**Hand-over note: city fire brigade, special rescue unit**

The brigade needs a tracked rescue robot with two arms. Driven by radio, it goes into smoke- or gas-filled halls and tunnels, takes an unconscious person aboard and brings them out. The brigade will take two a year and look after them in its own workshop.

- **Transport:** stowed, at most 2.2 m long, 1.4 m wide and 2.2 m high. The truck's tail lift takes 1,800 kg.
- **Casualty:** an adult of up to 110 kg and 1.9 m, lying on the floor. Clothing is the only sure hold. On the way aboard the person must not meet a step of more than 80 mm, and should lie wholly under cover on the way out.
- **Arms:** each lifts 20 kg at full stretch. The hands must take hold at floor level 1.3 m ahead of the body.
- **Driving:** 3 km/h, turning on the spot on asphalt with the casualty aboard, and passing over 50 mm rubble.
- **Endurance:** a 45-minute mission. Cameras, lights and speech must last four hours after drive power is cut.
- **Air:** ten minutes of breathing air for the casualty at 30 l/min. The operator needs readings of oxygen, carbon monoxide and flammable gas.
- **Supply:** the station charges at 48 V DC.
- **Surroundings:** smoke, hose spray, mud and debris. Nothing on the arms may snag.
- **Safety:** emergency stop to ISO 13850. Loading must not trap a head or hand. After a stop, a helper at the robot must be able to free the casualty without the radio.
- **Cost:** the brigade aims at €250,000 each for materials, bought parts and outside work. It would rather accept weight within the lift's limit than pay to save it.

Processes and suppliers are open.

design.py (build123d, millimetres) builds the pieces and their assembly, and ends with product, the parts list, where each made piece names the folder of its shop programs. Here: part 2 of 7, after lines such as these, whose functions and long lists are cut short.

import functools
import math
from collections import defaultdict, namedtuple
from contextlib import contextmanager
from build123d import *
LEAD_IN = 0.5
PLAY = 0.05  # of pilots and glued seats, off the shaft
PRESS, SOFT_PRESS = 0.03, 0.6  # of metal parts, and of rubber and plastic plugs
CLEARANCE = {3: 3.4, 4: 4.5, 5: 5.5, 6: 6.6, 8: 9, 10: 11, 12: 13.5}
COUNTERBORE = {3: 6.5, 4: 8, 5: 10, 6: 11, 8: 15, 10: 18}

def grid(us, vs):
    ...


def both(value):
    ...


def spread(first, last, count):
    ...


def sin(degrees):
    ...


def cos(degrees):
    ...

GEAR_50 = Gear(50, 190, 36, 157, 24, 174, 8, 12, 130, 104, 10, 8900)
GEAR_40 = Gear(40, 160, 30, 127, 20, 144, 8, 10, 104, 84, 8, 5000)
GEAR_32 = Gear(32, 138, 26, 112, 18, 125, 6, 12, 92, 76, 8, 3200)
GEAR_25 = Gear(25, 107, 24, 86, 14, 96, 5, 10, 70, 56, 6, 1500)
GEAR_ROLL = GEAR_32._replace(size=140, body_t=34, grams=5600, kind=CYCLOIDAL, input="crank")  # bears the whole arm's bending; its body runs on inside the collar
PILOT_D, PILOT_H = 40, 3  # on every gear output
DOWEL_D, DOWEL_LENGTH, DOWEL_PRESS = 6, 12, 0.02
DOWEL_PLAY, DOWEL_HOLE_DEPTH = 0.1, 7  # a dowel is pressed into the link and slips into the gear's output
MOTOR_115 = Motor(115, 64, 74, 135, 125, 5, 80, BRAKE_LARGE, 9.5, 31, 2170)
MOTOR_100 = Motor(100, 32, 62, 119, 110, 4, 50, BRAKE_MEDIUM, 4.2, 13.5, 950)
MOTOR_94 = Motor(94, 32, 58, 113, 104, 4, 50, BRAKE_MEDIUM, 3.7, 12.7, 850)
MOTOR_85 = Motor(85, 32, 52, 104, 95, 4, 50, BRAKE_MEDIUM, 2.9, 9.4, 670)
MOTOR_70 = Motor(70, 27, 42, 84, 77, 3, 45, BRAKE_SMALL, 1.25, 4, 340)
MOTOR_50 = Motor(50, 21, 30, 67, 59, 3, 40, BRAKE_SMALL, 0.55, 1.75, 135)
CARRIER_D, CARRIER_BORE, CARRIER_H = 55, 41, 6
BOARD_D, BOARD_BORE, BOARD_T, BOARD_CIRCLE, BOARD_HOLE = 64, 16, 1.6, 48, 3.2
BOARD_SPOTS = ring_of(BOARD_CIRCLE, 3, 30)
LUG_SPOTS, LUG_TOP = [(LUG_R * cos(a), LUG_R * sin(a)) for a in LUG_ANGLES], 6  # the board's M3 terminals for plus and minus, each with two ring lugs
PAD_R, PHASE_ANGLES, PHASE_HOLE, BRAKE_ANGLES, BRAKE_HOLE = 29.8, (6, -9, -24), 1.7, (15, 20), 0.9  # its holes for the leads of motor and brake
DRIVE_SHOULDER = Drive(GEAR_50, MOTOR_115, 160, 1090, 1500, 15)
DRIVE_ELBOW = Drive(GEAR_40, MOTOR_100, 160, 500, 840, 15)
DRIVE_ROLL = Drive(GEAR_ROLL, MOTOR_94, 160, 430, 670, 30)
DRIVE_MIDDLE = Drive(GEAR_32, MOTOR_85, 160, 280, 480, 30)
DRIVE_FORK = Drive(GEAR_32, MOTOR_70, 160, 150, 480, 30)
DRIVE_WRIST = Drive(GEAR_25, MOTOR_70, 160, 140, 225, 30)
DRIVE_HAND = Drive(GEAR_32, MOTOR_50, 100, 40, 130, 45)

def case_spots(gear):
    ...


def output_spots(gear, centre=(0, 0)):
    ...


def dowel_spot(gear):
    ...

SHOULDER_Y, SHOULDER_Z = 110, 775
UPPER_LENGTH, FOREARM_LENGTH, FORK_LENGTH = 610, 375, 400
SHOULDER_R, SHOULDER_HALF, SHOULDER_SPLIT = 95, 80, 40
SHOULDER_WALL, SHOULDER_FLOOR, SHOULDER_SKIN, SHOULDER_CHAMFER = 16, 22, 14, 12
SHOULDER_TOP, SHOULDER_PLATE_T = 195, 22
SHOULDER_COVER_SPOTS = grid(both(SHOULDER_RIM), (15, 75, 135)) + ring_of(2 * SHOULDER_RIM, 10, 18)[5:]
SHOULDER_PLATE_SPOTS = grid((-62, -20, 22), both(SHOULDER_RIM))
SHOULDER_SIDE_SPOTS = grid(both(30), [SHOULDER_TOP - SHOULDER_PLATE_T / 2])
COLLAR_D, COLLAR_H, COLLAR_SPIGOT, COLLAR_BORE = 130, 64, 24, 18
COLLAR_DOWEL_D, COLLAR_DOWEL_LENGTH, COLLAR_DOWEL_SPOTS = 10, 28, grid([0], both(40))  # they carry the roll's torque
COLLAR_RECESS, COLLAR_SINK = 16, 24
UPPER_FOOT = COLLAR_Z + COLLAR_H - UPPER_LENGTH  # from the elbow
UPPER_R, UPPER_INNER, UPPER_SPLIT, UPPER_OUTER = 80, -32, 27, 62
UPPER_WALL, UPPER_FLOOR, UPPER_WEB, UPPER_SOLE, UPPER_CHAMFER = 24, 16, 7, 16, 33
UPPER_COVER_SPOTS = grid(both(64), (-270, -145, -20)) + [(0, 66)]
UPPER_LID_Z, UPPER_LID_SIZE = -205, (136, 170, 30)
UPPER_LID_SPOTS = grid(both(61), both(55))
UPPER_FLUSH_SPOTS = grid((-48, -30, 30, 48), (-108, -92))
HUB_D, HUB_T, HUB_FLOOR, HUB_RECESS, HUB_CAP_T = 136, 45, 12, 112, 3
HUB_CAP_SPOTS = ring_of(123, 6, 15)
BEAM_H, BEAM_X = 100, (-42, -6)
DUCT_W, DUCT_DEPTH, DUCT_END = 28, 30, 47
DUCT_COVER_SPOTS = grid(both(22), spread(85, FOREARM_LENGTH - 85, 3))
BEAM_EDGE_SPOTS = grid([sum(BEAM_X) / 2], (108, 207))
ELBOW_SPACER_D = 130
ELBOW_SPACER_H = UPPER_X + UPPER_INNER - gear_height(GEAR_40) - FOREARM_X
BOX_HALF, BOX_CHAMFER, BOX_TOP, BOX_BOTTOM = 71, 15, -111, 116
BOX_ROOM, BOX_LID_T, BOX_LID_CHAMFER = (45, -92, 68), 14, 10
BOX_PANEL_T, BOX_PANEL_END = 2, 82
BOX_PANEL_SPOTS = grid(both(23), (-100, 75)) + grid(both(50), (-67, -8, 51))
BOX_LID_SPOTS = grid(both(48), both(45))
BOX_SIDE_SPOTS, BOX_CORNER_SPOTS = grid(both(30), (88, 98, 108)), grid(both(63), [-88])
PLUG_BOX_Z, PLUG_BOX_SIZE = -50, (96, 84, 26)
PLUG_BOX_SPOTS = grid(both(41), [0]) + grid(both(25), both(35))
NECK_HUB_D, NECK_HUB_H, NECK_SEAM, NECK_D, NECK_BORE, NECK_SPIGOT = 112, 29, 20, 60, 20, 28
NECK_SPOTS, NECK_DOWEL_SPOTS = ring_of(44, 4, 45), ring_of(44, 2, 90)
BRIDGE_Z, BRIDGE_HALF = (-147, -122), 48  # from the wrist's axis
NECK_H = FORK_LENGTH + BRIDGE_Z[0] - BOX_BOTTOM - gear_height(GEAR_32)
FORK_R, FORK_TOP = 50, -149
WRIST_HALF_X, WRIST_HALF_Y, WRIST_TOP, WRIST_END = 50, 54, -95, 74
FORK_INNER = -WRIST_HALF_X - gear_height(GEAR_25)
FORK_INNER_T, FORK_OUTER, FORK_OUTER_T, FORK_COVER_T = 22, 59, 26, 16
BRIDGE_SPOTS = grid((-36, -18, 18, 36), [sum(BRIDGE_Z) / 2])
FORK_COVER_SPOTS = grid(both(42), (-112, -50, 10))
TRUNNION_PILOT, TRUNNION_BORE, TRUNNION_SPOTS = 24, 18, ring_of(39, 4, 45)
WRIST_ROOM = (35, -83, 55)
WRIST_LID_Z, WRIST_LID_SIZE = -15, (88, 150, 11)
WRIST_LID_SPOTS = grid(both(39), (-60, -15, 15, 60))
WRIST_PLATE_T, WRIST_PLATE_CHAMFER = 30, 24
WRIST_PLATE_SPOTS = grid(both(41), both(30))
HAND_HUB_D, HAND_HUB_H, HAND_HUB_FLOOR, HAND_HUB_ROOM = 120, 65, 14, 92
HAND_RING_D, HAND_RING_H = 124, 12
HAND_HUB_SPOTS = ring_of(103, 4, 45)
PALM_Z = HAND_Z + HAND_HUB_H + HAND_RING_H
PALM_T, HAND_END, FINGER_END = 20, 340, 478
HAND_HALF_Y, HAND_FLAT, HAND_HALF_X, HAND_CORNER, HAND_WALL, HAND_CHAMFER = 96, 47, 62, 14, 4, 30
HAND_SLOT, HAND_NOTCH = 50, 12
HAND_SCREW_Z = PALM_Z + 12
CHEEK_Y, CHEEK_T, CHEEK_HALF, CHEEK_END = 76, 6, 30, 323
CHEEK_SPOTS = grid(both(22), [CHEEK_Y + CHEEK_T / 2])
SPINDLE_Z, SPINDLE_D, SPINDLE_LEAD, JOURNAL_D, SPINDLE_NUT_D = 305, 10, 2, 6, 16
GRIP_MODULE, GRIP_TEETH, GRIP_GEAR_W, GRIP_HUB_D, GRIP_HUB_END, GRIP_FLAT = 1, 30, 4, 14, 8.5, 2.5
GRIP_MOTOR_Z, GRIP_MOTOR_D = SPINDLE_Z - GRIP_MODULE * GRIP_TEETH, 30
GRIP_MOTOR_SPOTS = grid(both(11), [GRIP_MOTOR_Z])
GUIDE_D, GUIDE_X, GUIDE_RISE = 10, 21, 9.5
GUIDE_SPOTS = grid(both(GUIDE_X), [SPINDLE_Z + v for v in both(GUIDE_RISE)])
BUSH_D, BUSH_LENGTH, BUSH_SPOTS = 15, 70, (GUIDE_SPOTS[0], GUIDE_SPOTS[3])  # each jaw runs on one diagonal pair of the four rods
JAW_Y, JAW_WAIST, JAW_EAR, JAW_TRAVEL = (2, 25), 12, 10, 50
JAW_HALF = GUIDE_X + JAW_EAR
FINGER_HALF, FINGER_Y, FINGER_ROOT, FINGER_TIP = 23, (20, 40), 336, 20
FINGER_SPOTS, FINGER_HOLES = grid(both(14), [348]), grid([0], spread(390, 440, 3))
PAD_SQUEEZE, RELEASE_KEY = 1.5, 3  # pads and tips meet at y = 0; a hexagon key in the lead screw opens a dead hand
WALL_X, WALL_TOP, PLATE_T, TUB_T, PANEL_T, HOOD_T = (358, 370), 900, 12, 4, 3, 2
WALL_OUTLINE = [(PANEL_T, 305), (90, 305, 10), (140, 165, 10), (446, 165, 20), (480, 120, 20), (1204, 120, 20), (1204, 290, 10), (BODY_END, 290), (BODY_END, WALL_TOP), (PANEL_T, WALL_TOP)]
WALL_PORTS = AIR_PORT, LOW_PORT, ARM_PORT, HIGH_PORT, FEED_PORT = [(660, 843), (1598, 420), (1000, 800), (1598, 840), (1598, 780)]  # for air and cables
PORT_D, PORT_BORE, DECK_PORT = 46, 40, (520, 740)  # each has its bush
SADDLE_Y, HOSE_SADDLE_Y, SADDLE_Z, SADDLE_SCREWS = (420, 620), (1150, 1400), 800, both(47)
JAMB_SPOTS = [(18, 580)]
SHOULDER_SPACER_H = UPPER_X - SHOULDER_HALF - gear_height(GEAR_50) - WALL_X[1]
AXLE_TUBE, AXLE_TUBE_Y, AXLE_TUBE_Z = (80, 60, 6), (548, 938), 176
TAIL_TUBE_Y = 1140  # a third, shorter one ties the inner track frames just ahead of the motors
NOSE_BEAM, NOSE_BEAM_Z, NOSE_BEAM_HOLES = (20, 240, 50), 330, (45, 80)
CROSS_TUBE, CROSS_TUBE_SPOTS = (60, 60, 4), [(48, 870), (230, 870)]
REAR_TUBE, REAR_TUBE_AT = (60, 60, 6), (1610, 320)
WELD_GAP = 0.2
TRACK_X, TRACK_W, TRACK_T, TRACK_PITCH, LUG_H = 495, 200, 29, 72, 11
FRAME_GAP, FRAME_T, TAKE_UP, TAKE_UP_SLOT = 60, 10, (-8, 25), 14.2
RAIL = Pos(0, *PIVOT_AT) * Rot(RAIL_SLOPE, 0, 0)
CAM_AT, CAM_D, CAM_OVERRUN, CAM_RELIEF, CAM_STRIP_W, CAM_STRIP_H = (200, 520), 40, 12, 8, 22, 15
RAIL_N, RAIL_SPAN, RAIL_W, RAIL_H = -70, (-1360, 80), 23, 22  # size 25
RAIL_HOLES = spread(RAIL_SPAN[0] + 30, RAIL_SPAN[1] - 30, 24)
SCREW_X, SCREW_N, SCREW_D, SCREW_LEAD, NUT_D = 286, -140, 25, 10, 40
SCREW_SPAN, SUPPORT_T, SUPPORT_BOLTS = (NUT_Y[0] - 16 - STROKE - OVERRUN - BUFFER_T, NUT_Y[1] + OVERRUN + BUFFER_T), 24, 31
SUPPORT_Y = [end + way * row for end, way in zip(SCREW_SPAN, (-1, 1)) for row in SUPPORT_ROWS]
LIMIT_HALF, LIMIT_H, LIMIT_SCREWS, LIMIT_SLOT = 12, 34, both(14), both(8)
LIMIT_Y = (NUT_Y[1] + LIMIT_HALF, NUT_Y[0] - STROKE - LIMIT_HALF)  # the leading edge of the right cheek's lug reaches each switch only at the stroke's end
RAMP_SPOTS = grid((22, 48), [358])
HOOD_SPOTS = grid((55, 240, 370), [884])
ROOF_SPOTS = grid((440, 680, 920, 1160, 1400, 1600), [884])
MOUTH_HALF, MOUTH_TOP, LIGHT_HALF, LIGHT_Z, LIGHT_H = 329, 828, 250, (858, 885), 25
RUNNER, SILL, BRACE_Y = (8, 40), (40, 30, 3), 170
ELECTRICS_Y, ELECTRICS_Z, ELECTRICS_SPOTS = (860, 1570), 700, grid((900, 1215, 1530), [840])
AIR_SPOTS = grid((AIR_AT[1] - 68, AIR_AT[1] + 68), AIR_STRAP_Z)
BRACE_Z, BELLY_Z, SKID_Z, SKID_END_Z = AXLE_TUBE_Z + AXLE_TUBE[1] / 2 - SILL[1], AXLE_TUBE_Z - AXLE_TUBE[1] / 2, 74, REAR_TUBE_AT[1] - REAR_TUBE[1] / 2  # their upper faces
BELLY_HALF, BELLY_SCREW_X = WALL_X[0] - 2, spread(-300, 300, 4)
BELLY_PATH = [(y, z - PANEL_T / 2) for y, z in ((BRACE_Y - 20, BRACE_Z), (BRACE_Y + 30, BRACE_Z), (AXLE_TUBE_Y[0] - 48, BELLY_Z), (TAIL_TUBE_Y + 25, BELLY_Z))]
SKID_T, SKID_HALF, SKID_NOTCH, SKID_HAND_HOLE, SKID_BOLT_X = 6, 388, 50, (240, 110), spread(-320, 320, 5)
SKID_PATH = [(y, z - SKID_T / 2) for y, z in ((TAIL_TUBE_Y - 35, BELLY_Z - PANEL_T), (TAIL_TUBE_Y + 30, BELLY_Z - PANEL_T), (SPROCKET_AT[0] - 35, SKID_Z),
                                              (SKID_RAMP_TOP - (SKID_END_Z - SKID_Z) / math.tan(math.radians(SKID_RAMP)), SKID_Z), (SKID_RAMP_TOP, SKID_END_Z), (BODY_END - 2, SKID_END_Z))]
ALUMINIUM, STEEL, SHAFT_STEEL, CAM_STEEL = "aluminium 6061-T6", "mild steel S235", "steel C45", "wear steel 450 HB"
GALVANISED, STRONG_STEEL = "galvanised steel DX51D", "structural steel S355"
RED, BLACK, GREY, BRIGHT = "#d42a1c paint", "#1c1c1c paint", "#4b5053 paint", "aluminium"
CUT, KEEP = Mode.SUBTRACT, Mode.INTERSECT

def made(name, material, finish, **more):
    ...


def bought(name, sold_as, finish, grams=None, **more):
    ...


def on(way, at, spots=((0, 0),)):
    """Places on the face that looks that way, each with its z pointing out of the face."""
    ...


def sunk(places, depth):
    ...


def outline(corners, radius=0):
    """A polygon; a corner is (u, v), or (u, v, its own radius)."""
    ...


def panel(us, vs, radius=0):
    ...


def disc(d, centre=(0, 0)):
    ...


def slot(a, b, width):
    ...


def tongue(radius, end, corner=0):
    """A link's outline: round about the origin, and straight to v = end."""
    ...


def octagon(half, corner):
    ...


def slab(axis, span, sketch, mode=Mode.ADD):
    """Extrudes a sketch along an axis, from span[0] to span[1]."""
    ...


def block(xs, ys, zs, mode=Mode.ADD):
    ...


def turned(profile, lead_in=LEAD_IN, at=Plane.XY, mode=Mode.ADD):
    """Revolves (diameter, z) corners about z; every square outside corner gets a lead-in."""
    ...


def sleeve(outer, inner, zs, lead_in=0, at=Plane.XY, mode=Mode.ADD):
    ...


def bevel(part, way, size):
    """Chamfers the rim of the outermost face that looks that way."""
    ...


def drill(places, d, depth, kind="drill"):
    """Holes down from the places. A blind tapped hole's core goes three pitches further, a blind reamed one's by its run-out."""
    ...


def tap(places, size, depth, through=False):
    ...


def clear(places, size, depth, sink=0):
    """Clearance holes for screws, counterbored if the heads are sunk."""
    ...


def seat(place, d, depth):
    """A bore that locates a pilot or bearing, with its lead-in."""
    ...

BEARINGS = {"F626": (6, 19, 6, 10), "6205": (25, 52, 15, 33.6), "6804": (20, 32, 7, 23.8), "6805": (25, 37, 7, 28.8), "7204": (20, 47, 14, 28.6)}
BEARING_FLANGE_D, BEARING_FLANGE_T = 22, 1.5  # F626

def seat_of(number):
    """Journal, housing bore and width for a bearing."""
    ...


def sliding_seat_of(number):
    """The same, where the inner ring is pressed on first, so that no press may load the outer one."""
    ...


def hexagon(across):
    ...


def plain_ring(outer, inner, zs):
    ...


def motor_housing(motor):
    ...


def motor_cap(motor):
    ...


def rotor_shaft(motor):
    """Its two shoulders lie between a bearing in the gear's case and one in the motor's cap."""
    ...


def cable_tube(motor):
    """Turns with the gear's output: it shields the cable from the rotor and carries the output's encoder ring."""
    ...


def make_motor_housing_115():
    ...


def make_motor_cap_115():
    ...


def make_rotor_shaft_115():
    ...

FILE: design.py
@made("Cable tube 115", "stainless steel 304", "stainless steel")
def make_cable_tube_115():
    return cable_tube(MOTOR_115)


@made("Motor housing 100", ALUMINIUM, BRIGHT)
def make_motor_housing_100():
    return motor_housing(MOTOR_100)


@made("Motor cap 100", ALUMINIUM, BRIGHT)
def make_motor_cap_100():
    return motor_cap(MOTOR_100)


@made("Motor housing 94", ALUMINIUM, BRIGHT)
def make_motor_housing_94():
    return motor_housing(MOTOR_94)


@made("Motor cap 94", ALUMINIUM, BRIGHT)
def make_motor_cap_94():
    return motor_cap(MOTOR_94)


@made("Motor housing 85", ALUMINIUM, BRIGHT)
def make_motor_housing_85():
    return motor_housing(MOTOR_85)


@made("Motor cap 85", ALUMINIUM, BRIGHT)
def make_motor_cap_85():
    return motor_cap(MOTOR_85)


@made("Rotor shaft 85", SHAFT_STEEL, "steel")
def make_rotor_shaft_85():
    return rotor_shaft(MOTOR_85)


@made("Cable tube 85", "stainless steel 304", "stainless steel")
def make_cable_tube_85():
    return cable_tube(MOTOR_85)


@made("Motor housing 70", ALUMINIUM, BRIGHT)
def make_motor_housing_70():
    return motor_housing(MOTOR_70)


@made("Motor cap 70", ALUMINIUM, BRIGHT)
def make_motor_cap_70():
    return motor_cap(MOTOR_70)


@made("Rotor shaft 70", SHAFT_STEEL, "steel")
def make_rotor_shaft_70():
    return rotor_shaft(MOTOR_70)


@made("Cable tube 70", "stainless steel 304", "stainless steel")
def make_cable_tube_70():
    return cable_tube(MOTOR_70)


@made("Motor housing 50", ALUMINIUM, BRIGHT)
def make_motor_housing_50():
    return motor_housing(MOTOR_50)


@made("Motor cap 50", ALUMINIUM, BRIGHT)
def make_motor_cap_50():
    return motor_cap(MOTOR_50)


@made("Rotor shaft 50", SHAFT_STEEL, "steel")
def make_rotor_shaft_50():
    return rotor_shaft(MOTOR_50)


@made("Cable tube 50", "stainless steel 304", "stainless steel")
def make_cable_tube_50():
    return cable_tube(MOTOR_50)


CARTRIDGES = {
    MOTOR_115: (make_motor_housing_115, make_motor_cap_115, make_rotor_shaft_115, make_cable_tube_115),
    MOTOR_100: (make_motor_housing_100, make_motor_cap_100, make_rotor_shaft_85, make_cable_tube_85),  # as long as the 85
    MOTOR_94: (make_motor_housing_94, make_motor_cap_94, make_rotor_shaft_85, make_cable_tube_85),
    MOTOR_85: (make_motor_housing_85, make_motor_cap_85, make_rotor_shaft_85, make_cable_tube_85),
    MOTOR_70: (make_motor_housing_70, make_motor_cap_70, make_rotor_shaft_70, make_cable_tube_70),
    MOTOR_50: (make_motor_housing_50, make_motor_cap_50, make_rotor_shaft_50, make_cable_tube_50),
}


@made("Board carrier", "PA12", "black plastic")
def make_board_carrier():
    with BuildPart() as part:
        sleeve(CARRIER_D, CARRIER_BORE, (0, 1.5))
        for spot in BOARD_SPOTS:
            slab("z", (0, CARRIER_H), disc(6.6, spot))
        clear(on("+z", CARRIER_H, BOARD_SPOTS), 3, CARRIER_H)
    return part.part


@made("Driver board", "FR4", "green plastic")
def make_driver_board():
    with BuildPart() as part:
        sleeve(BOARD_D, BOARD_BORE, (0, BOARD_T))
        drill(on("+z", BOARD_T, BOARD_SPOTS + LUG_SPOTS), BOARD_HOLE, BOARD_T)
        for angles, d in ((PHASE_ANGLES, PHASE_HOLE), (BRAKE_ANGLES, BRAKE_HOLE)):
            drill(on("+z", BOARD_T, [(PAD_R * cos(a), PAD_R * sin(a)) for a in angles]), d, BOARD_T)
    return part.part


# ---------------------------------------------------------------- arm links

def gear_seat(face, drive, wall, through=False):
    """Takes a drive: the bore for its motor cartridge and the threads for its flange."""
    size = drive.gear.screw
    seat(face, drive.motor.housing_d, wall)
    tap([face * Pos(*spot) for spot in case_spots(drive.gear)], size, wall + 3 if through or wall <= 3 * size else 2 * size + 2)


def output_seat(face, gear, wall, sink=0, pilot_depth=None):
    """Goes onto a gear's output: pilot bore, reamed seat for the dowel, and screw holes from the far side."""
    seat(face, PILOT_D, pilot_depth or wall)
    depth, kind = (wall, "ream") if wall < DOWEL_LENGTH else (DOWEL_HOLE_DEPTH, "blind ream")
    drill([face * Pos(u, -v) for u, v in dowel_spot(gear)], DOWEL_D - DOWEL_PRESS, depth, kind)
    clear([face * Pos(u, v, -wall) * Rot(180, 0, 0) for u, v in output_spots(gear)], gear.out_screw, wall, sink)


def spacer(gear, d, height, spigot=PILOT_D, bore=24):
    with BuildPart() as part:
        turned([(bore, 0), (d, 0), (d, height), (spigot - PLAY, height), (spigot - PLAY, height + PILOT_H), (bore, height + PILOT_H)])
        output_seat(on("-z", 0)[0], gear, height, pilot_depth=PILOT_H + 1)
    return part.part


def hollow_lid(size, spots, size_of_screw, edge):
    """A chamfered cover that stands on z = 0, with sunk screws."""
    width, length, height = size
    rim = width / 2 - max(u for u, _ in spots) + 6
    with BuildPart() as part:
        block(both(width / 2), both(length / 2), (0, height))
        bevel(part, "+z", edge)
        slab("z", (0, height - 5), panel(both(width / 2 - rim), both(length / 2 - rim), 7), CUT)
        clear(on("+z", height, spots), size_of_screw, height, sink=height - 4)
    return part.part


@made("Shoulder spacer", STEEL, BLACK)
def make_shoulder_spacer():
    return spacer(GEAR_50, 150, SHOULDER_SPACER_H)


@made("Shoulder housing", ALUMINIUM, BRIGHT)
def make_shoulder_housing():
    top = SHOULDER_TOP - SHOULDER_PLATE_T
    with BuildPart() as part:
        slab("x", (-SHOULDER_HALF, SHOULDER_SPLIT), tongue(SHOULDER_R, top))
        slab("x", (SHOULDER_FLOOR - SHOULDER_HALF, SHOULDER_SPLIT), tongue(SHOULDER_R - SHOULDER_WALL, top), CUT)
        gear_seat(on("-x", -SHOULDER_HALF)[0], DRIVE_SHOULDER, SHOULDER_FLOOR)
        tap(on("+x", SHOULDER_SPLIT, SHOULDER_COVER_SPOTS), 5, 12)
        tap(on("+z", top, SHOULDER_PLATE_SPOTS), 6, 14)
    return part.part


@made("Shoulder plate", ALUMINIUM, BRIGHT)
def make_shoulder_plate():
    edge = SHOULDER_HALF - SHOULDER_SKIN
    with BuildPart() as part:
        block((-SHOULDER_HALF, edge), both(SHOULDER_R), (SHOULDER_TOP - SHOULDER_PLATE_T, SHOULDER_TOP))
        gear_seat(on("+z", SHOULDER_TOP)[0], DRIVE_ROLL, SHOULDER_PLATE_T)
        clear(on("+z", SHOULDER_TOP, SHOULDER_PLATE_SPOTS), 6, SHOULDER_PLATE_T, sink=8)
        tap(on("+x", edge, SHOULDER_SIDE_SPOTS), 5, 9)
    return part.part


@made("Shoulder cover", ALUMINIUM, BRIGHT)
def make_shoulder_cover():
    inside = (SHOULDER_SPLIT, SHOULDER_HALF - SHOULDER_SKIN)
    with BuildPart() as part:
        slab("x", (SHOULDER_SPLIT, SHOULDER_HALF), tongue(SHOULDER_R, SHOULDER_TOP))
        chamfer(part.faces().sort_by(Axis.X)[-1].edges().sort_by(Axis.Z)[:-1], SHOULDER_CHAMFER)
        slab("x", inside, tongue(SHOULDER_R - SHOULDER_WALL, SHOULDER_TOP), CUT)
        block(inside, both(SHOULDER_R), (SHOULDER_TOP - SHOULDER_PLATE_T - 0.2, SHOULDER_TOP), CUT)
        clear(on("+x", SHOULDER_HALF, SHOULDER_COVER_SPOTS), 5, SHOULDER_HALF - SHOULDER_SPLIT, sink=15)
        clear(on("+x", SHOULDER_HALF, SHOULDER_SIDE_SPOTS), 5, SHOULDER_SKIN, sink=5)
    return part.part


@made("Collar", ALUMINIUM, BRIGHT)
def make_collar():
    room = GEAR_ROLL.body_d + 2
    with BuildPart() as part:
        turned([(COLLAR_BORE, COLLAR_RECESS), (room, COLLAR_RECESS), (room, 0), (COLLAR_D - 12, 0), (COLLAR_D, 6), (COLLAR_D, 30), (COLLAR_D - 3, 30), (COLLAR_D - 3, COLLAR_H),
                (COLLAR_SPIGOT - PLAY, COLLAR_H), (COLLAR_SPIGOT - PLAY, COLLAR_H + PILOT_H), (COLLAR_BORE, COLLAR_H + PILOT_H)])
        output_seat(on("-z", COLLAR_RECESS)[0], GEAR_ROLL, COLLAR_H - COLLAR_RECESS, pilot_depth=PILOT_H + 1)
        drill(on("+z", COLLAR_H, collar_spots(False)), COUNTERBORE[GEAR_ROLL.out_screw], COLLAR_SINK, "flat")
        drill(on("+z", COLLAR_H, COLLAR_DOWEL_SPOTS), COLLAR_DOWEL_D + 0.1, COLLAR_DOWEL_LENGTH - UPPER_SOLE + 2, "point")
    return part.part


def collar_spots(through):
    """Four screws hold both upper arm and collar; the other four are sunk in the collar."""
    return [(u, v) for u, v in output_spots(GEAR_ROLL) if (abs(u) < abs(v)) == through]


@made("Upper arm", ALUMINIUM, BRIGHT)
def make_upper_arm():
    room, sole = UPPER_R - UPPER_WALL, UPPER_FOOT + UPPER_SOLE
    with BuildPart() as part:
        slab("x", (UPPER_INNER, UPPER_SPLIT), tongue(UPPER_R, UPPER_FOOT))
        slab("x", (UPPER_INNER + UPPER_FLOOR, UPPER_SPLIT), tongue(room, sole, 12), CUT)
        slab("x", (UPPER_INNER + UPPER_WEB, UPPER_SPLIT), panel(both(room), (sole, -UPPER_R - 10), 12), CUT)
        slab("x", (UPPER_INNER, UPPER_SPLIT), panel(both(36), (UPPER_LID_Z - 55, UPPER_LID_Z + 55), 12), CUT)  # hand hole to the cable
        slab("x", (UPPER_INNER + UPPER_FLOOR, UPPER_SPLIT), disc(DRIVE_ELBOW.motor.housing_d + 1), CUT)
        gear_seat(on("-x", UPPER_INNER)[0], DRIVE_ELBOW, UPPER_FLOOR)
        tap(on("+x", UPPER_SPLIT, UPPER_COVER_SPOTS), 5, 12)
        tap(on("-x", UPPER_INNER, [(u, v + UPPER_LID_Z) for u, v in UPPER_LID_SPOTS]), 4, 10)
        drill(on("-x", UPPER_INNER, UPPER_FLUSH_SPOTS), 4.5, 2, "point")  # the heads of flush screws
        drill(on("-z", UPPER_FOOT), COLLAR_SPIGOT, UPPER_SOLE, "ream")
        clear(on("-z", UPPER_FOOT, collar_spots(True)), GEAR_ROLL.out_screw, UPPER_SOLE)
        drill(on("-z", UPPER_FOOT, COLLAR_DOWEL_SPOTS), COLLAR_DOWEL_D - PRESS, UPPER_SOLE, "ream")
    return part.part


@made("Upper arm cover", ALUMINIUM, BRIGHT)
def make_upper_arm_cover():
    with BuildPart() as part:
        slab("x", (UPPER_SPLIT, UPPER_OUTER), tongue(UPPER_R, UPPER_FOOT))
        chamfer(part.faces().sort_by(Axis.X)[-1].edges().sort_by(Axis.Z)[1:], UPPER_CHAMFER)
        slab("x", (UPPER_SPLIT, UPPER_SPLIT + 16), tongue(UPPER_R - UPPER_WALL - 2, UPPER_FOOT + UPPER_SOLE, 12), CUT)
        slab("x", (UPPER_SPLIT, UPPER_OUTER - 3), tongue(40, UPPER_FOOT + UPPER_SOLE + 12, 12), CUT)
        clear(on("+x", UPPER_OUTER, UPPER_COVER_SPOTS), 5, UPPER_OUTER - UPPER_SPLIT, sink=25)
    return part.part


@made("Upper arm lid", ALUMINIUM, BRIGHT)
def make_upper_arm_lid():
    return hollow_lid(UPPER_LID_SIZE, UPPER_LID_SPOTS, 4, 8)


@made("Elbow spacer", ALUMINIUM, BRIGHT)
def make_elbow_spacer():
    with BuildPart() as part:
        add(spacer(GEAR_40, ELBOW_SPACER_D, ELBOW_SPACER_H))
        drill(on("+z", ELBOW_SPACER_H, dowel_spot(GEAR_40)), DOWEL_D + 0.1, 10, "point")
    return part.part


def forearm_hub(z):
    return on("+x", 0, [(0, z)])[0]


def forearm_dowel():
    """Clocks the forearm on the elbow's spacer."""
    return forearm_hub(0) * Pos(0, GEAR_40.out_circle / 2)


def beam_edge_screws():
    """They blank the threads for a lamp or a tool."""
    return on("+y", BEAM_H / 2, BEAM_EDGE_SPOTS) + on("-y", -BEAM_H / 2, BEAM_EDGE_SPOTS)


@made("Forearm", ALUMINIUM, BRIGHT)
def make_forearm():
    with BuildPart() as part:
        slab("x", BEAM_X, panel(both(BEAM_H / 2), (0, FOREARM_LENGTH)))
        for z in (0, FOREARM_LENGTH):
            slab("x", (-HUB_T, 0), disc(HUB_D, (0, z)))
        fillet([e for e in part.edges().filter_by(Axis.X) if abs(abs(e.center().Y) - BEAM_H / 2) < 0.01], 12)
        for z in (0, FOREARM_LENGTH):
            slab("x", (-HUB_T, -HUB_FLOOR), disc(HUB_RECESS, (0, z)), CUT)
            tap(on("-x", -HUB_T, [(u, z + v) for u, v in HUB_CAP_SPOTS]), 4, 9)
        slab("x", (-DUCT_DEPTH, 0), slot((0, DUCT_END + DUCT_W / 2), (0, FOREARM_LENGTH - DUCT_END - DUCT_W / 2), DUCT_W), CUT)
        seat(forearm_hub(0), PILOT_D, HUB_FLOOR)
        clear(on("-x", -HUB_FLOOR, output_spots(GEAR_40)), GEAR_40.out_screw, HUB_FLOOR)
        drill([forearm_dowel()], DOWEL_D - DOWEL_PRESS, HUB_FLOOR, "ream")
        output_seat(forearm_hub(FOREARM_LENGTH), GEAR_32, HUB_FLOOR)
        tap(on("+x", BEAM_X[1], DUCT_COVER_SPOTS), 4, 9)
        tap(beam_edge_screws(), 4, 10)
    return part.part


@made("Hub cap", ALUMINIUM, BRIGHT)
def make_hub_cap():
    with BuildPart() as part:
        slab("z", (0, HUB_CAP_T), disc(HUB_D - 2))
        clear(on("+z", HUB_CAP_T, HUB_CAP_SPOTS), 4, HUB_CAP_T)
    return part.part


@made("Duct cover", ALUMINIUM, BRIGHT)
def make_duct_cover():
    with BuildPart() as part:
        slab("x", (BEAM_X[1], BEAM_X[1] + 2), panel(both(30), (HUB_D / 2 + 1, FOREARM_LENGTH - HUB_D / 2 - 1), 4))
        clear(on("+x", BEAM_X[1] + 2, DUCT_COVER_SPOTS), 4, 2)
    return part.part


@made("Elbow housing", ALUMINIUM, BRIGHT)
def make_elbow_housing():
    half, top, bottom = BOX_ROOM
    with BuildPart() as part:
        slab("z", (BOX_TOP, BOX_BOTTOM), octagon(BOX_HALF, BOX_CHAMFER))
        slab("y", both(BOX_HALF), panel(both(half), (top, bottom), 12), CUT)
        gear_seat(on("-x", -BOX_HALF)[0], DRIVE_MIDDLE, BOX_HALF - half, through=True)
        drill(on("-x", -BOX_HALF, [spot for spot in case_spots(GEAR_32) if abs(spot[0]) > BOX_HALF - BOX_CHAMFER]), CLEARANCE[6], 8, "flat")  # a square start on the chamfer
        drill(on("-x", -BOX_HALF, BOX_CORNER_SPOTS), COUNTERBORE[4], 14, "flat")  # the sunk screw in each inner chamfer
        gear_seat(on("+z", BOX_BOTTOM)[0], DRIVE_FORK, BOX_BOTTOM - bottom + 12)
        for way, side in (("+", 1), ("-", -1)):
            block(both(BOX_HALF), sorted((side * (BOX_HALF - BOX_PANEL_T), side * BOX_HALF)), (BOX_TOP, BOX_PANEL_END), CUT)
            tap(on(way + "y", side * (BOX_HALF - BOX_PANEL_T), BOX_PANEL_SPOTS), 4, 8)
        tap(on("-z", BOX_TOP, BOX_LID_SPOTS), 4, 9)
        tap(on("+x", BOX_HALF, [(u, v + PLUG_BOX_Z) for u, v in PLUG_BOX_SPOTS]), 4, 10)
        drill(on("+x", BOX_HALF, [(0, PLUG_BOX_Z)]), 25, BOX_HALF - half)  # a hole to the boards' sockets
        for way, side in (("+x", 1), ("-x", -1)):
            drill(on(way, side * BOX_HALF, BOX_SIDE_SPOTS), 4.5, 2, "point")  # the heads of the sole's flush screws
    return part.part


@made("Elbow panel", ALUMINIUM, BRIGHT)
def make_elbow_panel():
    with BuildPart() as part:
        slab("y", (BOX_HALF - BOX_PANEL_T, BOX_HALF), panel(both(BOX_HALF - BOX_CHAMFER), (BOX_TOP + 0.3, BOX_PANEL_END - 0.3)))
        clear(on("+y", BOX_HALF, BOX_PANEL_SPOTS), 4, BOX_PANEL_T)
    return part.part


@made("Elbow lid", ALUMINIUM, BRIGHT)
def make_elbow_lid():
    with BuildPart() as part:
        slab("z", (BOX_TOP - BOX_LID_T, BOX_TOP), octagon(BOX_HALF, BOX_CHAMFER))
        bevel(part, "-z", BOX_LID_CHAMFER)
        clear(on("-z", BOX_TOP - BOX_LID_T, BOX_LID_SPOTS), 4, BOX_LID_T, sink=5)
    return part.part


@made("Plug box", ALUMINIUM, BRIGHT)
def make_plug_box():
    return hollow_lid(PLUG_BOX_SIZE, PLUG_BOX_SPOTS, 4, 11)


@made("Neck", ALUMINIUM, BRIGHT)
def make_neck():
    with BuildPart() as part:
        turned([(NECK_BORE, 0), (NECK_HUB_D, 0), (NECK_HUB_D, NECK_SEAM), (NECK_HUB_D - 2, NECK_SEAM), (NECK_HUB_D - 2, NECK_HUB_H), (NECK_D, NECK_HUB_H), (NECK_D, NECK_H),
                (NECK_SPIGOT - PLAY, NECK_H), (NECK_SPIGOT - PLAY, NECK_H + PILOT_H), (NECK_BORE, NECK_H + PILOT_H)])
        output_seat(on("-z", 0)[0], GEAR_32, NECK_HUB_H, sink=9, pilot_depth=PILOT_H + 1)
        tap(on("+z", NECK_H, NECK_SPOTS), 6, 15)
        drill(on("+z", NECK_H, NECK_DOWEL_SPOTS), DOWEL_D + 0.1, 10, "point")
    return part.part


@made("Fork bridge", ALUMINIUM, BRIGHT)
def make_fork_bridge():
    thickness = BRIDGE_Z[1] - BRIDGE_Z[0]
    with BuildPart() as part:
        block((FORK_INNER, FORK_OUTER), both(BRIDGE_HALF), BRIDGE_Z)
        chamfer(part.edges().filter_by(Axis.X), 3)
        seat(on("-z", BRIDGE_Z[0])[0], NECK_SPIGOT, thickness)
        block((0, FORK_OUTER), both(7), (BRIDGE_Z[1] - 16, BRIDGE_Z[1]), CUT)  # cable groove
        clear(on("+z", BRIDGE_Z[1], NECK_SPOTS), 6, thickness, sink=7)
        drill(on("+z", BRIDGE_Z[1], NECK_DOWEL_SPOTS), DOWEL_D - DOWEL_PRESS, thickness, "ream")
        tap(on("-x", FORK_INNER, BRIDGE_SPOTS), 8, 14)
        tap(on("+x", FORK_OUTER, BRIDGE_SPOTS), 8, 14)
    return part.part


@made("Fork inner plate", ALUMINIUM, BRIGHT)
def make_fork_inner_plate():
    outside = FORK_INNER - FORK_INNER_T
    with BuildPart() as part:
        slab("x", (outside, FORK_INNER), tongue(FORK_R, FORK_TOP))
        bevel(part, "-x", 4)
        output_seat(on("+x", FORK_INNER)[0], GEAR_25, FORK_INNER_T, sink=6)
        clear(on("-x", outside, BRIDGE_SPOTS), 8, FORK_INNER_T, sink=8)
    return part.part


@bought("Fork plug", "blanking plug 40 mm", "black plastic", 8, material="rubber")
def make_fork_plug():
    return plain_ring(PILOT_D + SOFT_PRESS, 0, (-10, 0))


@made("Fork outer plate", ALUMINIUM, BRIGHT)
def make_fork_outer_plate():
    """It slides over the trunnion's bearing; the gear's own bearing locates the wrist."""
    _, outside, width = sliding_seat_of("6805")
    face = FORK_OUTER + FORK_OUTER_T
    with BuildPart() as part:
        slab("x", (FORK_OUTER, face), tongue(FORK_R, FORK_TOP))
        seat(on("-x", FORK_OUTER)[0], outside, width + 1)
        slab("x", (FORK_OUTER, face), disc(outside - 4), CUT)
        slab("x", (FORK_OUTER + width + 4, face), panel(both(24), (BRIDGE_Z[1] + 2, 24), 12), CUT)  # cable duct
        slab("x", (FORK_OUTER, face), slot((0, BRIDGE_Z[1] - 9), (0, BRIDGE_Z[1] + 20), 14), CUT)
        clear(on("+x", face, BRIDGE_SPOTS), 8, FORK_OUTER_T, sink=12)
        tap(on("+x", face, FORK_COVER_SPOTS), 4, 10)
    return part.part


@made("Fork cover", ALUMINIUM, BRIGHT)
def make_fork_cover():
    face = FORK_OUTER + FORK_OUTER_T
    with BuildPart() as part:
        slab("x", (face, face + FORK_COVER_T), tongue(FORK_R, FORK_TOP))
        bevel(part, "+x", 10)
        slab("x", (face, face + 10), tongue(32, FORK_TOP + 14, 12), CUT)
        clear(on("+x", face + FORK_COVER_T, FORK_COVER_SPOTS), 4, FORK_COVER_T, sink=12)
    return part.part


@made("Trunnion", "stainless steel 303", "stainless steel")
def make_trunnion():
    """Hollow."""
    bore, _, width = seat_of("6805")
    shoulder = FORK_OUTER - WRIST_HALF_X + 1
    with BuildPart() as part:
        turned([(TRUNNION_BORE, -4), (TRUNNION_PILOT - PLAY, -4), (TRUNNION_PILOT - PLAY, 0), (50, 0), (50, 4), (bore + 3, 4), (bore + 3, shoulder), (bore, shoulder), (bore, shoulder + width), (TRUNNION_BORE, shoulder + width)])
        clear(on("+z", 4, TRUNNION_SPOTS), 4, 4)
    return part.part


@bought("Trunnion bush", "cable bush for an 18 mm hole, bore 14, 22 long", "black rubber", 2, material="rubber")
def make_trunnion_bush():
    return plain_ring(TRUNNION_BORE + SOFT_PRESS, TRUNNION_BORE - 4, (-4.5, 17.5))

@made("Wrist housing", ALUMINIUM, BRIGHT)
def make_wrist_housing():
    half, top, bottom = WRIST_ROOM
    with BuildPart() as part:
        block(both(WRIST_HALF_X), both(WRIST_HALF_Y), (WRIST_TOP, WRIST_END))
        chamfer(part.edges().filter_by(Axis.Z), 2)
        slab("y", both(WRIST_HALF_Y), panel(both(half), (top, bottom), 12), CUT)
        gear_seat(on("-x", -WRIST_HALF_X)[0], DRIVE_WRIST, WRIST_HALF_X - half)
        slab("z", (bottom - 12, WRIST_END), disc(MOTOR_50.housing_d + 1), CUT)
        drill(on("+x", WRIST_HALF_X), TRUNNION_PILOT, WRIST_HALF_X - half, "ream")
        tap(on("+x", WRIST_HALF_X, TRUNNION_SPOTS), 4, 9)
        tap(on("+z", WRIST_END, WRIST_PLATE_SPOTS), 6, 14)
        for way, side in (("+y", 1), ("-y", -1)):
            tap(on(way, side * WRIST_HALF_Y, [(u, v + WRIST_LID_Z) for u, v in WRIST_LID_SPOTS]), 3, 7)
    return part.part


@made("Wrist lid", ALUMINIUM, BRIGHT)
def make_wrist_lid():
    return hollow_lid(WRIST_LID_SIZE, WRIST_LID_SPOTS, 3, 6)


@made("Wrist plate", ALUMINIUM, BRIGHT)
def make_wrist_plate():
    face = WRIST_END + WRIST_PLATE_T
    with BuildPart() as part:
        slab("z", (WRIST_END, face), octagon(BOX_HALF, WRIST_PLATE_CHAMFER))
        bevel(part, "+z", 2)
        gear_seat(on("+z", face)[0], DRIVE_HAND, WRIST_PLATE_T)
        clear(on("+z", face, WRIST_PLATE_SPOTS), 6, WRIST_PLATE_T, sink=12)
        for way, side in (("+x", 1), ("-x", -1)):
            drill(on(way, side * BOX_HALF, grid(both(30), spread(WRIST_END + 6, face - 8, 3))), 4.5, 2, "point")  # the heads of flush screws
    return part.part


# ---------------------------------------------------------------- hand

@made("Hand hub", ALUMINIUM, BRIGHT)
def make_hand_hub():
    with BuildPart() as part:
        turned([(PILOT_D - 10, 0), (HAND_HUB_D - 2, 0), (HAND_HUB_D - 2, 10), (HAND_HUB_D, 10), (HAND_HUB_D, HAND_HUB_H), (HAND_HUB_ROOM, HAND_HUB_H), (HAND_HUB_ROOM, HAND_HUB_FLOOR), (PILOT_D - 10, HAND_HUB_FLOOR)])
        output_seat(on("-z", 0)[0], GEAR_32, HAND_HUB_FLOOR, pilot_depth=PILOT_H + 1)
        tap(on("+z", HAND_HUB_H, HAND_HUB_SPOTS), 5, 13)
    return part.part


@made("Hand ring", "acetal (POM)", "white plastic")
def make_hand_ring():
    with BuildPart() as part:
        turned([(HAND_HUB_ROOM - 8, -PILOT_H), (HAND_HUB_ROOM - 0.1, -PILOT_H), (HAND_HUB_ROOM - 0.1, 0), (HAND_RING_D, 0), (HAND_RING_D, HAND_RING_H), (HAND_HUB_ROOM - 8, HAND_RING_H)])
        clear(on("+z", HAND_RING_H, HAND_HUB_SPOTS), 5, HAND_RING_H)
    return part.part


def hand_plan(inset=0.0):
    """Flat at front and back, bulging at the sides."""
    with BuildSketch() as sketch:
        with BuildLine():
            for side in (1, -1):
                ThreePointArc((side * HAND_FLAT, -HAND_HALF_Y), (side * HAND_HALF_X, 0), (side * HAND_FLAT, HAND_HALF_Y))
                Line((-HAND_FLAT, side * HAND_HALF_Y), (HAND_FLAT, side * HAND_HALF_Y))
        make_face()
        fillet(sketch.vertices(), HAND_CORNER)
        if inset:
            offset(amount=-inset)
    return sketch.sketch


def hand_screws(inset=0.0):
    """Two at front and back, and two on each bulging side."""
    radius = (HAND_HALF_Y ** 2 + (HAND_HALF_X - HAND_FLAT) ** 2) / 2 / (HAND_HALF_X - HAND_FLAT)
    flank = [Pos(HAND_HALF_X - radius, 0, HAND_SCREW_Z) * Rot(0, 0, turn) * on("+x", radius)[0] for turn in both(10)]
    return sunk([Rot(0, 0, turn) * place for turn in (0, 180) for place in on("+y", HAND_HALF_Y, grid(both(25), [HAND_SCREW_Z])) + flank], inset)


PALM_GAP = 0.1


@made("Palm", ALUMINIUM, BRIGHT)
def make_palm():
    with BuildPart() as part:
        slab("z", (PALM_Z, PALM_Z + PALM_T), hand_plan(HAND_WALL + PALM_GAP))
        clear(on("+z", PALM_Z + PALM_T, HAND_HUB_SPOTS), 5, PALM_T, sink=8)
        clear(on("-z", PALM_Z, CHEEK_SPOTS + [(u, -v) for u, v in CHEEK_SPOTS]), 3, PALM_T, sink=7)
        tap(on("-z", PALM_Z, [(u, -v) for u, v in BOARD_SPOTS]), 3, 8)
        drill(on("+z", PALM_Z + PALM_T), 14, PALM_T)
        tap(hand_screws(HAND_WALL + PALM_GAP), 4, 7)
    return part.part


@made("Hand shell", ALUMINIUM, BRIGHT)
def make_hand_shell():
    knee, sole = HAND_END - HAND_CHAMFER, HAND_HALF_X - HAND_CHAMFER
    with BuildPart() as part:
        slab("z", (PALM_Z, HAND_END), hand_plan())
        slab("y", both(HAND_HALF_Y), outline([(-HAND_HALF_X - 1, PALM_Z), (HAND_HALF_X + 1, PALM_Z), (HAND_HALF_X + 1, knee - 1), (sole, HAND_END), (-sole, HAND_END), (-HAND_HALF_X - 1, knee - 1)]), KEEP)
        slab("z", (PALM_Z, knee - 2), hand_plan(HAND_WALL), CUT)
        slab("z", (PALM_Z, CHEEK_END + 3), panel(both(JAW_HALF + 5), both(HAND_HALF_Y - HAND_WALL), HAND_CORNER - HAND_WALL), CUT)
        slab("z", (CHEEK_END, HAND_END), panel(both(HAND_SLOT / 2), both(HAND_HALF_Y - 10), 6), CUT)
        block(both(HAND_SLOT / 2), both(HAND_HALF_Y), (HAND_END - HAND_NOTCH, HAND_END), CUT)
        clear(hand_screws(), 4, HAND_WALL + 1)
        drill(on("+y", HAND_HALF_Y, [(0, SPINDLE_Z)]), RELEASE_KEY + 2, HAND_WALL + 1)  # at the rear, for the key
    return part.part


@made("Gripper cheek", ALUMINIUM, BRIGHT)
def make_gripper_cheek():
    face = CHEEK_Y + CHEEK_T
    with BuildPart() as part:
        slab("y", (CHEEK_Y, face), panel(both(CHEEK_HALF), (PALM_Z + PALM_T, CHEEK_END)))
        drill(on("+y", face, [(0, SPINDLE_Z)]), seat_of("F626")[1], CHEEK_T, "ream")
        drill(on("-y", CHEEK_Y, [(0, SPINDLE_Z)]), BEARING_FLANGE_D + 0.5, BEARING_FLANGE_T, "flat")  # the flange of the F626 bears here with the lead screw's thrust
        drill(on("+y", face, GUIDE_SPOTS), GUIDE_D - PRESS, CHEEK_T, "ream")
        drill(on("+y", face, [(0, GRIP_MOTOR_Z)]), 12, CHEEK_T, "ream")
        clear(on("+y", face, GRIP_MOTOR_SPOTS), 3, CHEEK_T, sink=3.2)
        tap(on("-z", PALM_Z + PALM_T, CHEEK_SPOTS), 3, 9)
    return part.part


@bought("Guide rod", "hardened and ground shaft 10 h6 x 164", "chrome", 100, material="steel")
def make_guide_rod():
    return plain_ring(GUIDE_D, 0, both(CHEEK_Y + CHEEK_T))


FLANGED_BEARING = "flanged ball bearing F626, sealed, 6 x 19 x 6, flange 22 x 1.5"


@bought("Bearing F626 inner ring", FLANGED_BEARING, "steel", 2, material="steel")
def make_flanged_inner_ring():
    bore, _, width, race = BEARINGS["F626"]
    return plain_ring(race, bore, (0, width))


@bought("Bearing F626 outer ring", FLANGED_BEARING, "steel", 7, material="steel")
def make_flanged_outer_ring():
    _, outside, width, race = BEARINGS["F626"]
    with BuildPart() as part:
        sleeve(outside, race + 0.1, (0, width))
        sleeve(BEARING_FLANGE_D, race + 0.1, (0, BEARING_FLANGE_T))
    return part.part


LEAD_SCREW = "twin lead screw Tr10x2, left and right hand, with two bronze nuts and a hexagon socket in each end"
GRIP_GEAR_Y = CHEEK_Y + CHEEK_T + 0.5
GRIP_SCREW_Z = (GRIP_GEAR_W + GRIP_HUB_END) / 2


def shaft_flat(end):
    """For the set screw of a gear that ends there."""
    block(both(JOURNAL_D), (GRIP_FLAT, JOURNAL_D), (end - GRIP_HUB_END + 3, end), CUT)


@bought("Lead screw", LEAD_SCREW, "steel", 95, material="steel")
def make_lead_screw():
    end = CHEEK_Y + CHEEK_T
    with BuildPart() as part:
        turned([(0, -end), (JOURNAL_D, -end), (JOURNAL_D, -CHEEK_Y), (SPINDLE_D - 0.2, -CHEEK_Y), (SPINDLE_D - 0.2, CHEEK_Y), (JOURNAL_D, CHEEK_Y), (JOURNAL_D, GRIP_GEAR_Y + GRIP_HUB_END), (0, GRIP_GEAR_Y + GRIP_HUB_END)], 0)
        shaft_flat(GRIP_GEAR_Y + GRIP_HUB_END)
        for span in ((-end, 4 - end), (GRIP_GEAR_Y + GRIP_HUB_END - 4, GRIP_GEAR_Y + GRIP_HUB_END)):
            slab("z", span, hexagon(RELEASE_KEY), CUT)
    return part.part


@bought("Lead nut", LEAD_SCREW, "bronze", 25, material="bronze")
def make_lead_nut():
    return plain_ring(SPINDLE_NUT_D + PRESS, SPINDLE_D - 0.1, JAW_Y)


GRIP_MOTOR = "brushless servo gearmotor 30 mm, 48 V 100 W, 28:1, 600 rpm, 1.4 N m, with encoder"


@bought("Gripper motor case", GRIP_MOTOR, "blackened steel", 380, material="steel")
def make_gripper_motor_case():
    with BuildPart() as part:
        turned([(0, -110), (GRIP_MOTOR_D, -110), (GRIP_MOTOR_D, 0), (12 - PLAY, 0), (12 - PLAY, 3), (JOURNAL_D + 0.1, 3), (JOURNAL_D + 0.1, -15), (0, -15)])
        tap(on("+z", 0, [(u, 0) for u, _ in GRIP_MOTOR_SPOTS]), 3, 7)
    return part.part


@bought("Gripper motor shaft", GRIP_MOTOR, "steel", 7, material="steel")
def make_gripper_motor_shaft():
    end = GRIP_GEAR_Y - CHEEK_Y + GRIP_HUB_END
    with BuildPart() as part:
        sleeve(JOURNAL_D, 0, (-14.9, end))
        shaft_flat(end)
    return part.part


def spur_outline(module, teeth, backlash):
    """Involute teeth of 20 degrees, the first on the x axis."""
    pitch, tip, root = module * teeth / 2, module * (teeth / 2 + 1), module * (teeth / 2 - 1.25)
    base = pitch * cos(20)

    def half_angle(r):
        pressure = math.acos(min(base / r, 1))
        return math.degrees((math.pi * module - backlash) / 4 / pitch + math.tan(math.radians(20)) - math.radians(20) - math.tan(pressure) + pressure)

    def polar(r, a):
        return r * cos(a), r * sin(a)

    with BuildSketch() as sketch:
        with BuildLine():
            for a in (360 * k / teeth for k in range(teeth)):
                for side in (-1, 1):
                    ThreePointArc(*[polar(r, a + side * half_angle(r)) for r in (root, pitch, tip)])
                RadiusArc(polar(tip, a - half_angle(tip)), polar(tip, a + half_angle(tip)), -tip)
                RadiusArc(polar(root, a + half_angle(root)), polar(root, a + 360 / teeth - half_angle(root)), -root)
        make_face()
    return sketch.sketch


GRIP_BACKLASH = 0.12


@made("Gripper gear", SHAFT_STEEL, "blackened steel")
def make_gripper_gear():
    with BuildPart() as part:
        slab("z", (0, GRIP_GEAR_W), spur_outline(GRIP_MODULE, GRIP_TEETH, 2 * GRIP_BACKLASH))
        sleeve(GRIP_HUB_D, 0, (GRIP_GEAR_W, GRIP_HUB_END))
        drill(on("+z", GRIP_HUB_END), JOURNAL_D + 0.02, GRIP_HUB_END, "ream")
        tap(on("+y", GRIP_HUB_D / 2, [(0, GRIP_SCREW_Z)]), 3, (GRIP_HUB_D - JOURNAL_D) / 2 + 0.5, through=True)
    return part.part


@made("Jaw slide", ALUMINIUM, BRIGHT)
def make_jaw_slide():
    """Two ears hold its own bushes; the other jaw's pass through the notches beside them."""
    (_, low), (_, high) = BUSH_SPOTS
    foot, top, post, end = SPINDLE_Z - JAW_WAIST, high + JAW_EAR, FINGER_HALF - 2, FINGER_ROOT + 20
    with BuildPart() as part:
        slab("y", JAW_Y, outline([(-JAW_HALF, low - JAW_EAR, 9), (-13, low - JAW_EAR, 4), (-9, foot, 4), (JAW_WAIST, foot, 3), (JAW_WAIST, high - JAW_EAR, 7), (JAW_HALF, high - JAW_EAR, 9),
                                  (JAW_HALF, top, 5), (post, top, 4), (post, end), (-post, end), (-post, top), (-JAW_WAIST, top, 7), (-JAW_WAIST, low + JAW_EAR, 7), (-JAW_HALF, low + JAW_EAR, 9)]))
        block(both(JAW_HALF), (FINGER_Y[0], JAW_Y[1]), (FINGER_ROOT - 4, end), CUT)
        drill(on("+y", JAW_Y[1], [(0, SPINDLE_Z)]), SPINDLE_NUT_D, JAW_Y[1] - JAW_Y[0], "ream")
        drill(on("+y", JAW_Y[1], BUSH_SPOTS), BUSH_D, JAW_Y[1] - JAW_Y[0], "ream")
        tap(on("+y", FINGER_Y[0], FINGER_SPOTS), 5, FINGER_Y[0] - JAW_Y[0], through=True)
    return part.part


@bought("Jaw bush", "oil-free bronze guide bush 10 x 15 x 70", "bronze", 58, material="bronze")
def make_jaw_bush():
    with BuildPart() as part:
        sleeve(BUSH_D + PRESS, GUIDE_D + PLAY, (-BUSH_LENGTH, 0), LEAD_IN)
    return part.part


@made("Finger", ALUMINIUM, BRIGHT)
def make_finger():
    with BuildPart() as part:
        slab("y", FINGER_Y, outline([(-FINGER_HALF, FINGER_ROOT), (FINGER_HALF, FINGER_ROOT), (FINGER_HALF, FINGER_END, 8), (-FINGER_HALF, FINGER_END, 8)]))
        bevel(part, "+y", 3)
        slab("y", (FINGER_Y[1] - 10, FINGER_Y[1]), panel(both(14), (FINGER_ROOT + 30, FINGER_END - 18), 7), CUT)
        slab("y", (FINGER_Y[1] - 6, FINGER_Y[1]), panel(both(14), (FINGER_END - 10, FINGER_END + 10), 4), CUT)
        drill(on("+y", FINGER_Y[1] - 10, FINGER_HOLES), 2.5, 4, "point")
        clear(on("+y", FINGER_Y[1], FINGER_SPOTS), 5, FINGER_Y[1] - FINGER_Y[0], sink=5)
    return part.part


@made("Finger pad", "rubber NBR", "black rubber")
def make_finger_pad():
    with BuildPart() as part:
        slab("y", (0, FINGER_Y[0]), panel(both(FINGER_HALF - 2), (FINGER_ROOT + 22, FINGER_END - FINGER_TIP - 4), 2))
    return part.part


@made("Finger tip", "rubber NR", "#f08a1c rubber")
def make_finger_tip():
    with BuildPart() as part:
        slab("y", (0, FINGER_Y[0]), panel(both(FINGER_HALF - 1), (FINGER_END - FINGER_TIP - 3, FINGER_END), 4))
    return part.part


# ---------------------------------------------------------------- chassis

def seen_from_side(frame, spots):
    """(y, z) in the robot of spots in a sloping frame."""
    return [tuple((frame * Pos(0, *spot)).position)[1:] for spot in spots]


def box_section(size, centre=(0, 0), gap=0.0):
    width, height, wall = size
    return panel((centre[0] - width / 2 - gap, centre[0] + width / 2 + gap), (centre[1] - height / 2 - gap, centre[1] + height / 2 + gap), 2 * wall + gap)


def box_tube(size, half_length, screw_size=None, screw_xs=()):
    """With threads in its lower wall, if screws are given."""
    width, height, wall = size
    with BuildPart() as part:
        slab("x", both(half_length), box_section(size))
        slab("x", both(half_length), panel(both(width / 2 - wall), both(height / 2 - wall), wall), CUT)
        if screw_size:
            tap(on("-z", -height / 2, grid(screw_xs, [0])), screw_size, wall, through=True)
    return part


def bent_section(path, radius, thickness):
    """The section of a bent sheet. path runs along its middle; radius is the inner one."""
    def beside(distance):
        points = [Vector(*p) for p in path]
        lefts = [Vector(0, 0, 1).cross(b - a).normalized() for a, b in zip(points, points[1:])]
        corners = [tuple(points[0] + lefts[0] * distance)[:2]]
        for p, u, v in zip(points[1:], lefts, lefts[1:]):
            turn = math.copysign(1, u.cross(v).Z)
            corners.append((*tuple(p + (u + v) * (distance / (1 + u.dot(v))))[:2], radius + thickness / 2 - turn * distance))
        return corners + [tuple(points[-1] + lefts[-1] * distance)[:2]]
    return outline(beside(thickness / 2) + beside(-thickness / 2)[::-1])


def through_wall(spots):
    return on("+x", WALL_X[1], spots)


@made("Side plate", STEEL, BLACK)
def make_side_plate():
    shoulder = (SHOULDER_Y, SHOULDER_Z)
    with BuildPart() as part:
        slab("x", WALL_X, outline(WALL_OUTLINE))
        for y in (*AXLE_TUBE_Y, TAIL_TUBE_Y):
            slab("x", WALL_X, box_section(AXLE_TUBE, (y, AXLE_TUBE_Z), WELD_GAP), CUT)
        for d, spot in [(PORT_D, port) for port in WALL_PORTS] + [(PILOT_D + 0.4, shoulder), (CAM_SPIGOT + 2 * WELD_GAP, CAM_AT)]:
            slab("x", WALL_X, disc(d, spot), CUT)
        clear(through_wall(output_spots(GEAR_50, shoulder)), GEAR_50.out_screw, PLATE_T)
        tap(through_wall(seen_from_side(RAIL, grid(RAIL_HOLES, [RAIL_N])) + ELECTRICS_SPOTS + RAMP_SPOTS + AIR_SPOTS), 6, PLATE_T, through=True)
        tap(through_wall(seen_from_side(RAIL, grid(SUPPORT_Y, (SCREW_N - SUPPORT_BOLTS, SCREW_N + SUPPORT_BOLTS)))), 8, PLATE_T, through=True)
        tap(through_wall(seen_from_side(RAIL, grid(LIMIT_Y, [SCREW_N + v for v in LIMIT_SCREWS]))), 4, PLATE_T, through=True)
        tap(through_wall(HOOD_SPOTS + ROOF_SPOTS + JAMB_SPOTS + grid(SADDLE_Y + HOSE_SADDLE_Y, [SADDLE_Z + v for v in SADDLE_SCREWS])), 5, PLATE_T, through=True)
    return part.part


@bought("Port bush", "cable bush for a 46 mm hole, bore 40, 12 long", "black rubber", 8, material="rubber")
def make_port_bush():
    with BuildPart() as part:
        turned([(PORT_BORE, 2), (PORT_D + 6, 2), (PORT_D + 6, 0), (PORT_D + SOFT_PRESS, 0), (PORT_D + SOFT_PRESS, -PLATE_T), (PORT_BORE, -PLATE_T)], 0)
    return part.part


@bought("Cable saddle", "cable saddle 70 x 26, nylon", "black plastic", 12)
def make_cable_saddle():
    foot, half, top = SADDLE_SCREWS[1] + 8, 36, 27
    with BuildPart() as part:
        slab("x", both(7), bent_section([(-foot, 1), (-half, 1), (-half, top), (half, top), (half, 1), (foot, 1)], 2, 2))
        clear(on("+z", 2, grid([0], SADDLE_SCREWS)), 5, 2)
    return part.part


@made("Axle tube", STEEL, BLACK)
def make_axle_tube():
    return box_tube(AXLE_TUBE, TRACK_X + FRAME_GAP, 5, BELLY_SCREW_X).part


@made("Tail tube", STEEL, BLACK)
def make_tail_tube():
    return box_tube(AXLE_TUBE, TRACK_X - FRAME_GAP - 3, 8, SKID_BOLT_X).part


@made("Rear tube", STEEL, BLACK)
def make_rear_tube():
    return box_tube(REAR_TUBE, WALL_X[0], 8, SKID_BOLT_X).part


def belly_screws():
    return on("-z", BRACE_Z - PANEL_T, grid(BELLY_SCREW_X, [BRACE_Y])) + on("-z", BELLY_Z - PANEL_T, grid(BELLY_SCREW_X, AXLE_TUBE_Y))


def skid_bolts():
    return on("-z", BELLY_Z - PANEL_T - SKID_T, grid(SKID_BOLT_X, [TAIL_TUBE_Y])) + on("-z", SKID_END_Z - SKID_T, grid(SKID_BOLT_X, REAR_TUBE_AT[:1]))


@made("Belly plate", STEEL, BLACK)
def make_belly_plate():
    """Keeps stones and mud off the ball screw, the rails and the drawer."""
    with BuildPart() as part:
        slab("x", both(BELLY_HALF), bent_section(BELLY_PATH, PANEL_T, PANEL_T))
        clear(belly_screws(), 5, PANEL_T)
        clear(on("-z", BELLY_Z - PANEL_T, grid(SKID_BOLT_X, [TAIL_TUBE_Y])), 8, PANEL_T)
    return part.part


@made("Skid plate", STRONG_STEEL, BLACK)
def make_skid_plate():
    """A ramp each way under both traction motors. It is notched for the side plates, and its hand hole leads to the brakes' releases."""
    _, front, low_front, low_rear, rear, _ = (Vector(0, *corner) for corner in SKID_PATH)
    down, up = (low_front - front).normalized(), (rear - low_rear).normalized()
    with BuildPart() as part:
        slab("x", both(SKID_HALF), bent_section(SKID_PATH, 2 * SKID_T, SKID_T))
        with BuildSketch(Plane(front + down * SKID_NOTCH, x_dir=(1, 0, 0), z_dir=-down)):
            with Locations(*grid(both(SKID_HALF), [0])):
                Rectangle(2 * (SKID_HALF - BELLY_HALF), 4 * SKID_NOTCH)
        extrude(amount=4 * SKID_NOTCH, mode=CUT)
        with BuildSketch(Plane((low_rear + rear) / 2, x_dir=(1, 0, 0), z_dir=(0, -up.Z, up.Y))):
            RectangleRounded(*SKID_HAND_HOLE, 30)
        extrude(amount=SKID_T, both=True, mode=CUT)
        clear(skid_bolts(), 8, SKID_T)
    return part.part


@made("Nose beam", STEEL, GREY)
def make_nose_beam():
    """Stiffens the side plate under the mouth; the thread in its end takes a towing eye."""
    width, length, height = NOSE_BEAM
    with BuildPart() as part:
        block(both(width / 2), (PANEL_T, PANEL_T + length), both(height / 2))
        drill(on("+x", width / 2, grid(NOSE_BEAM_HOLES, [0])), 25, width)
        tap(on("-y", PANEL_T), 10, 16)
    return part.part


@made("Cross tube", STEEL, BLACK)
def make_cross_tube():
    return box_tube(CROSS_TUBE, WALL_X[0]).part


def light_spots():
    return grid(both(LIGHT_HALF - 12), LIGHT_Z)
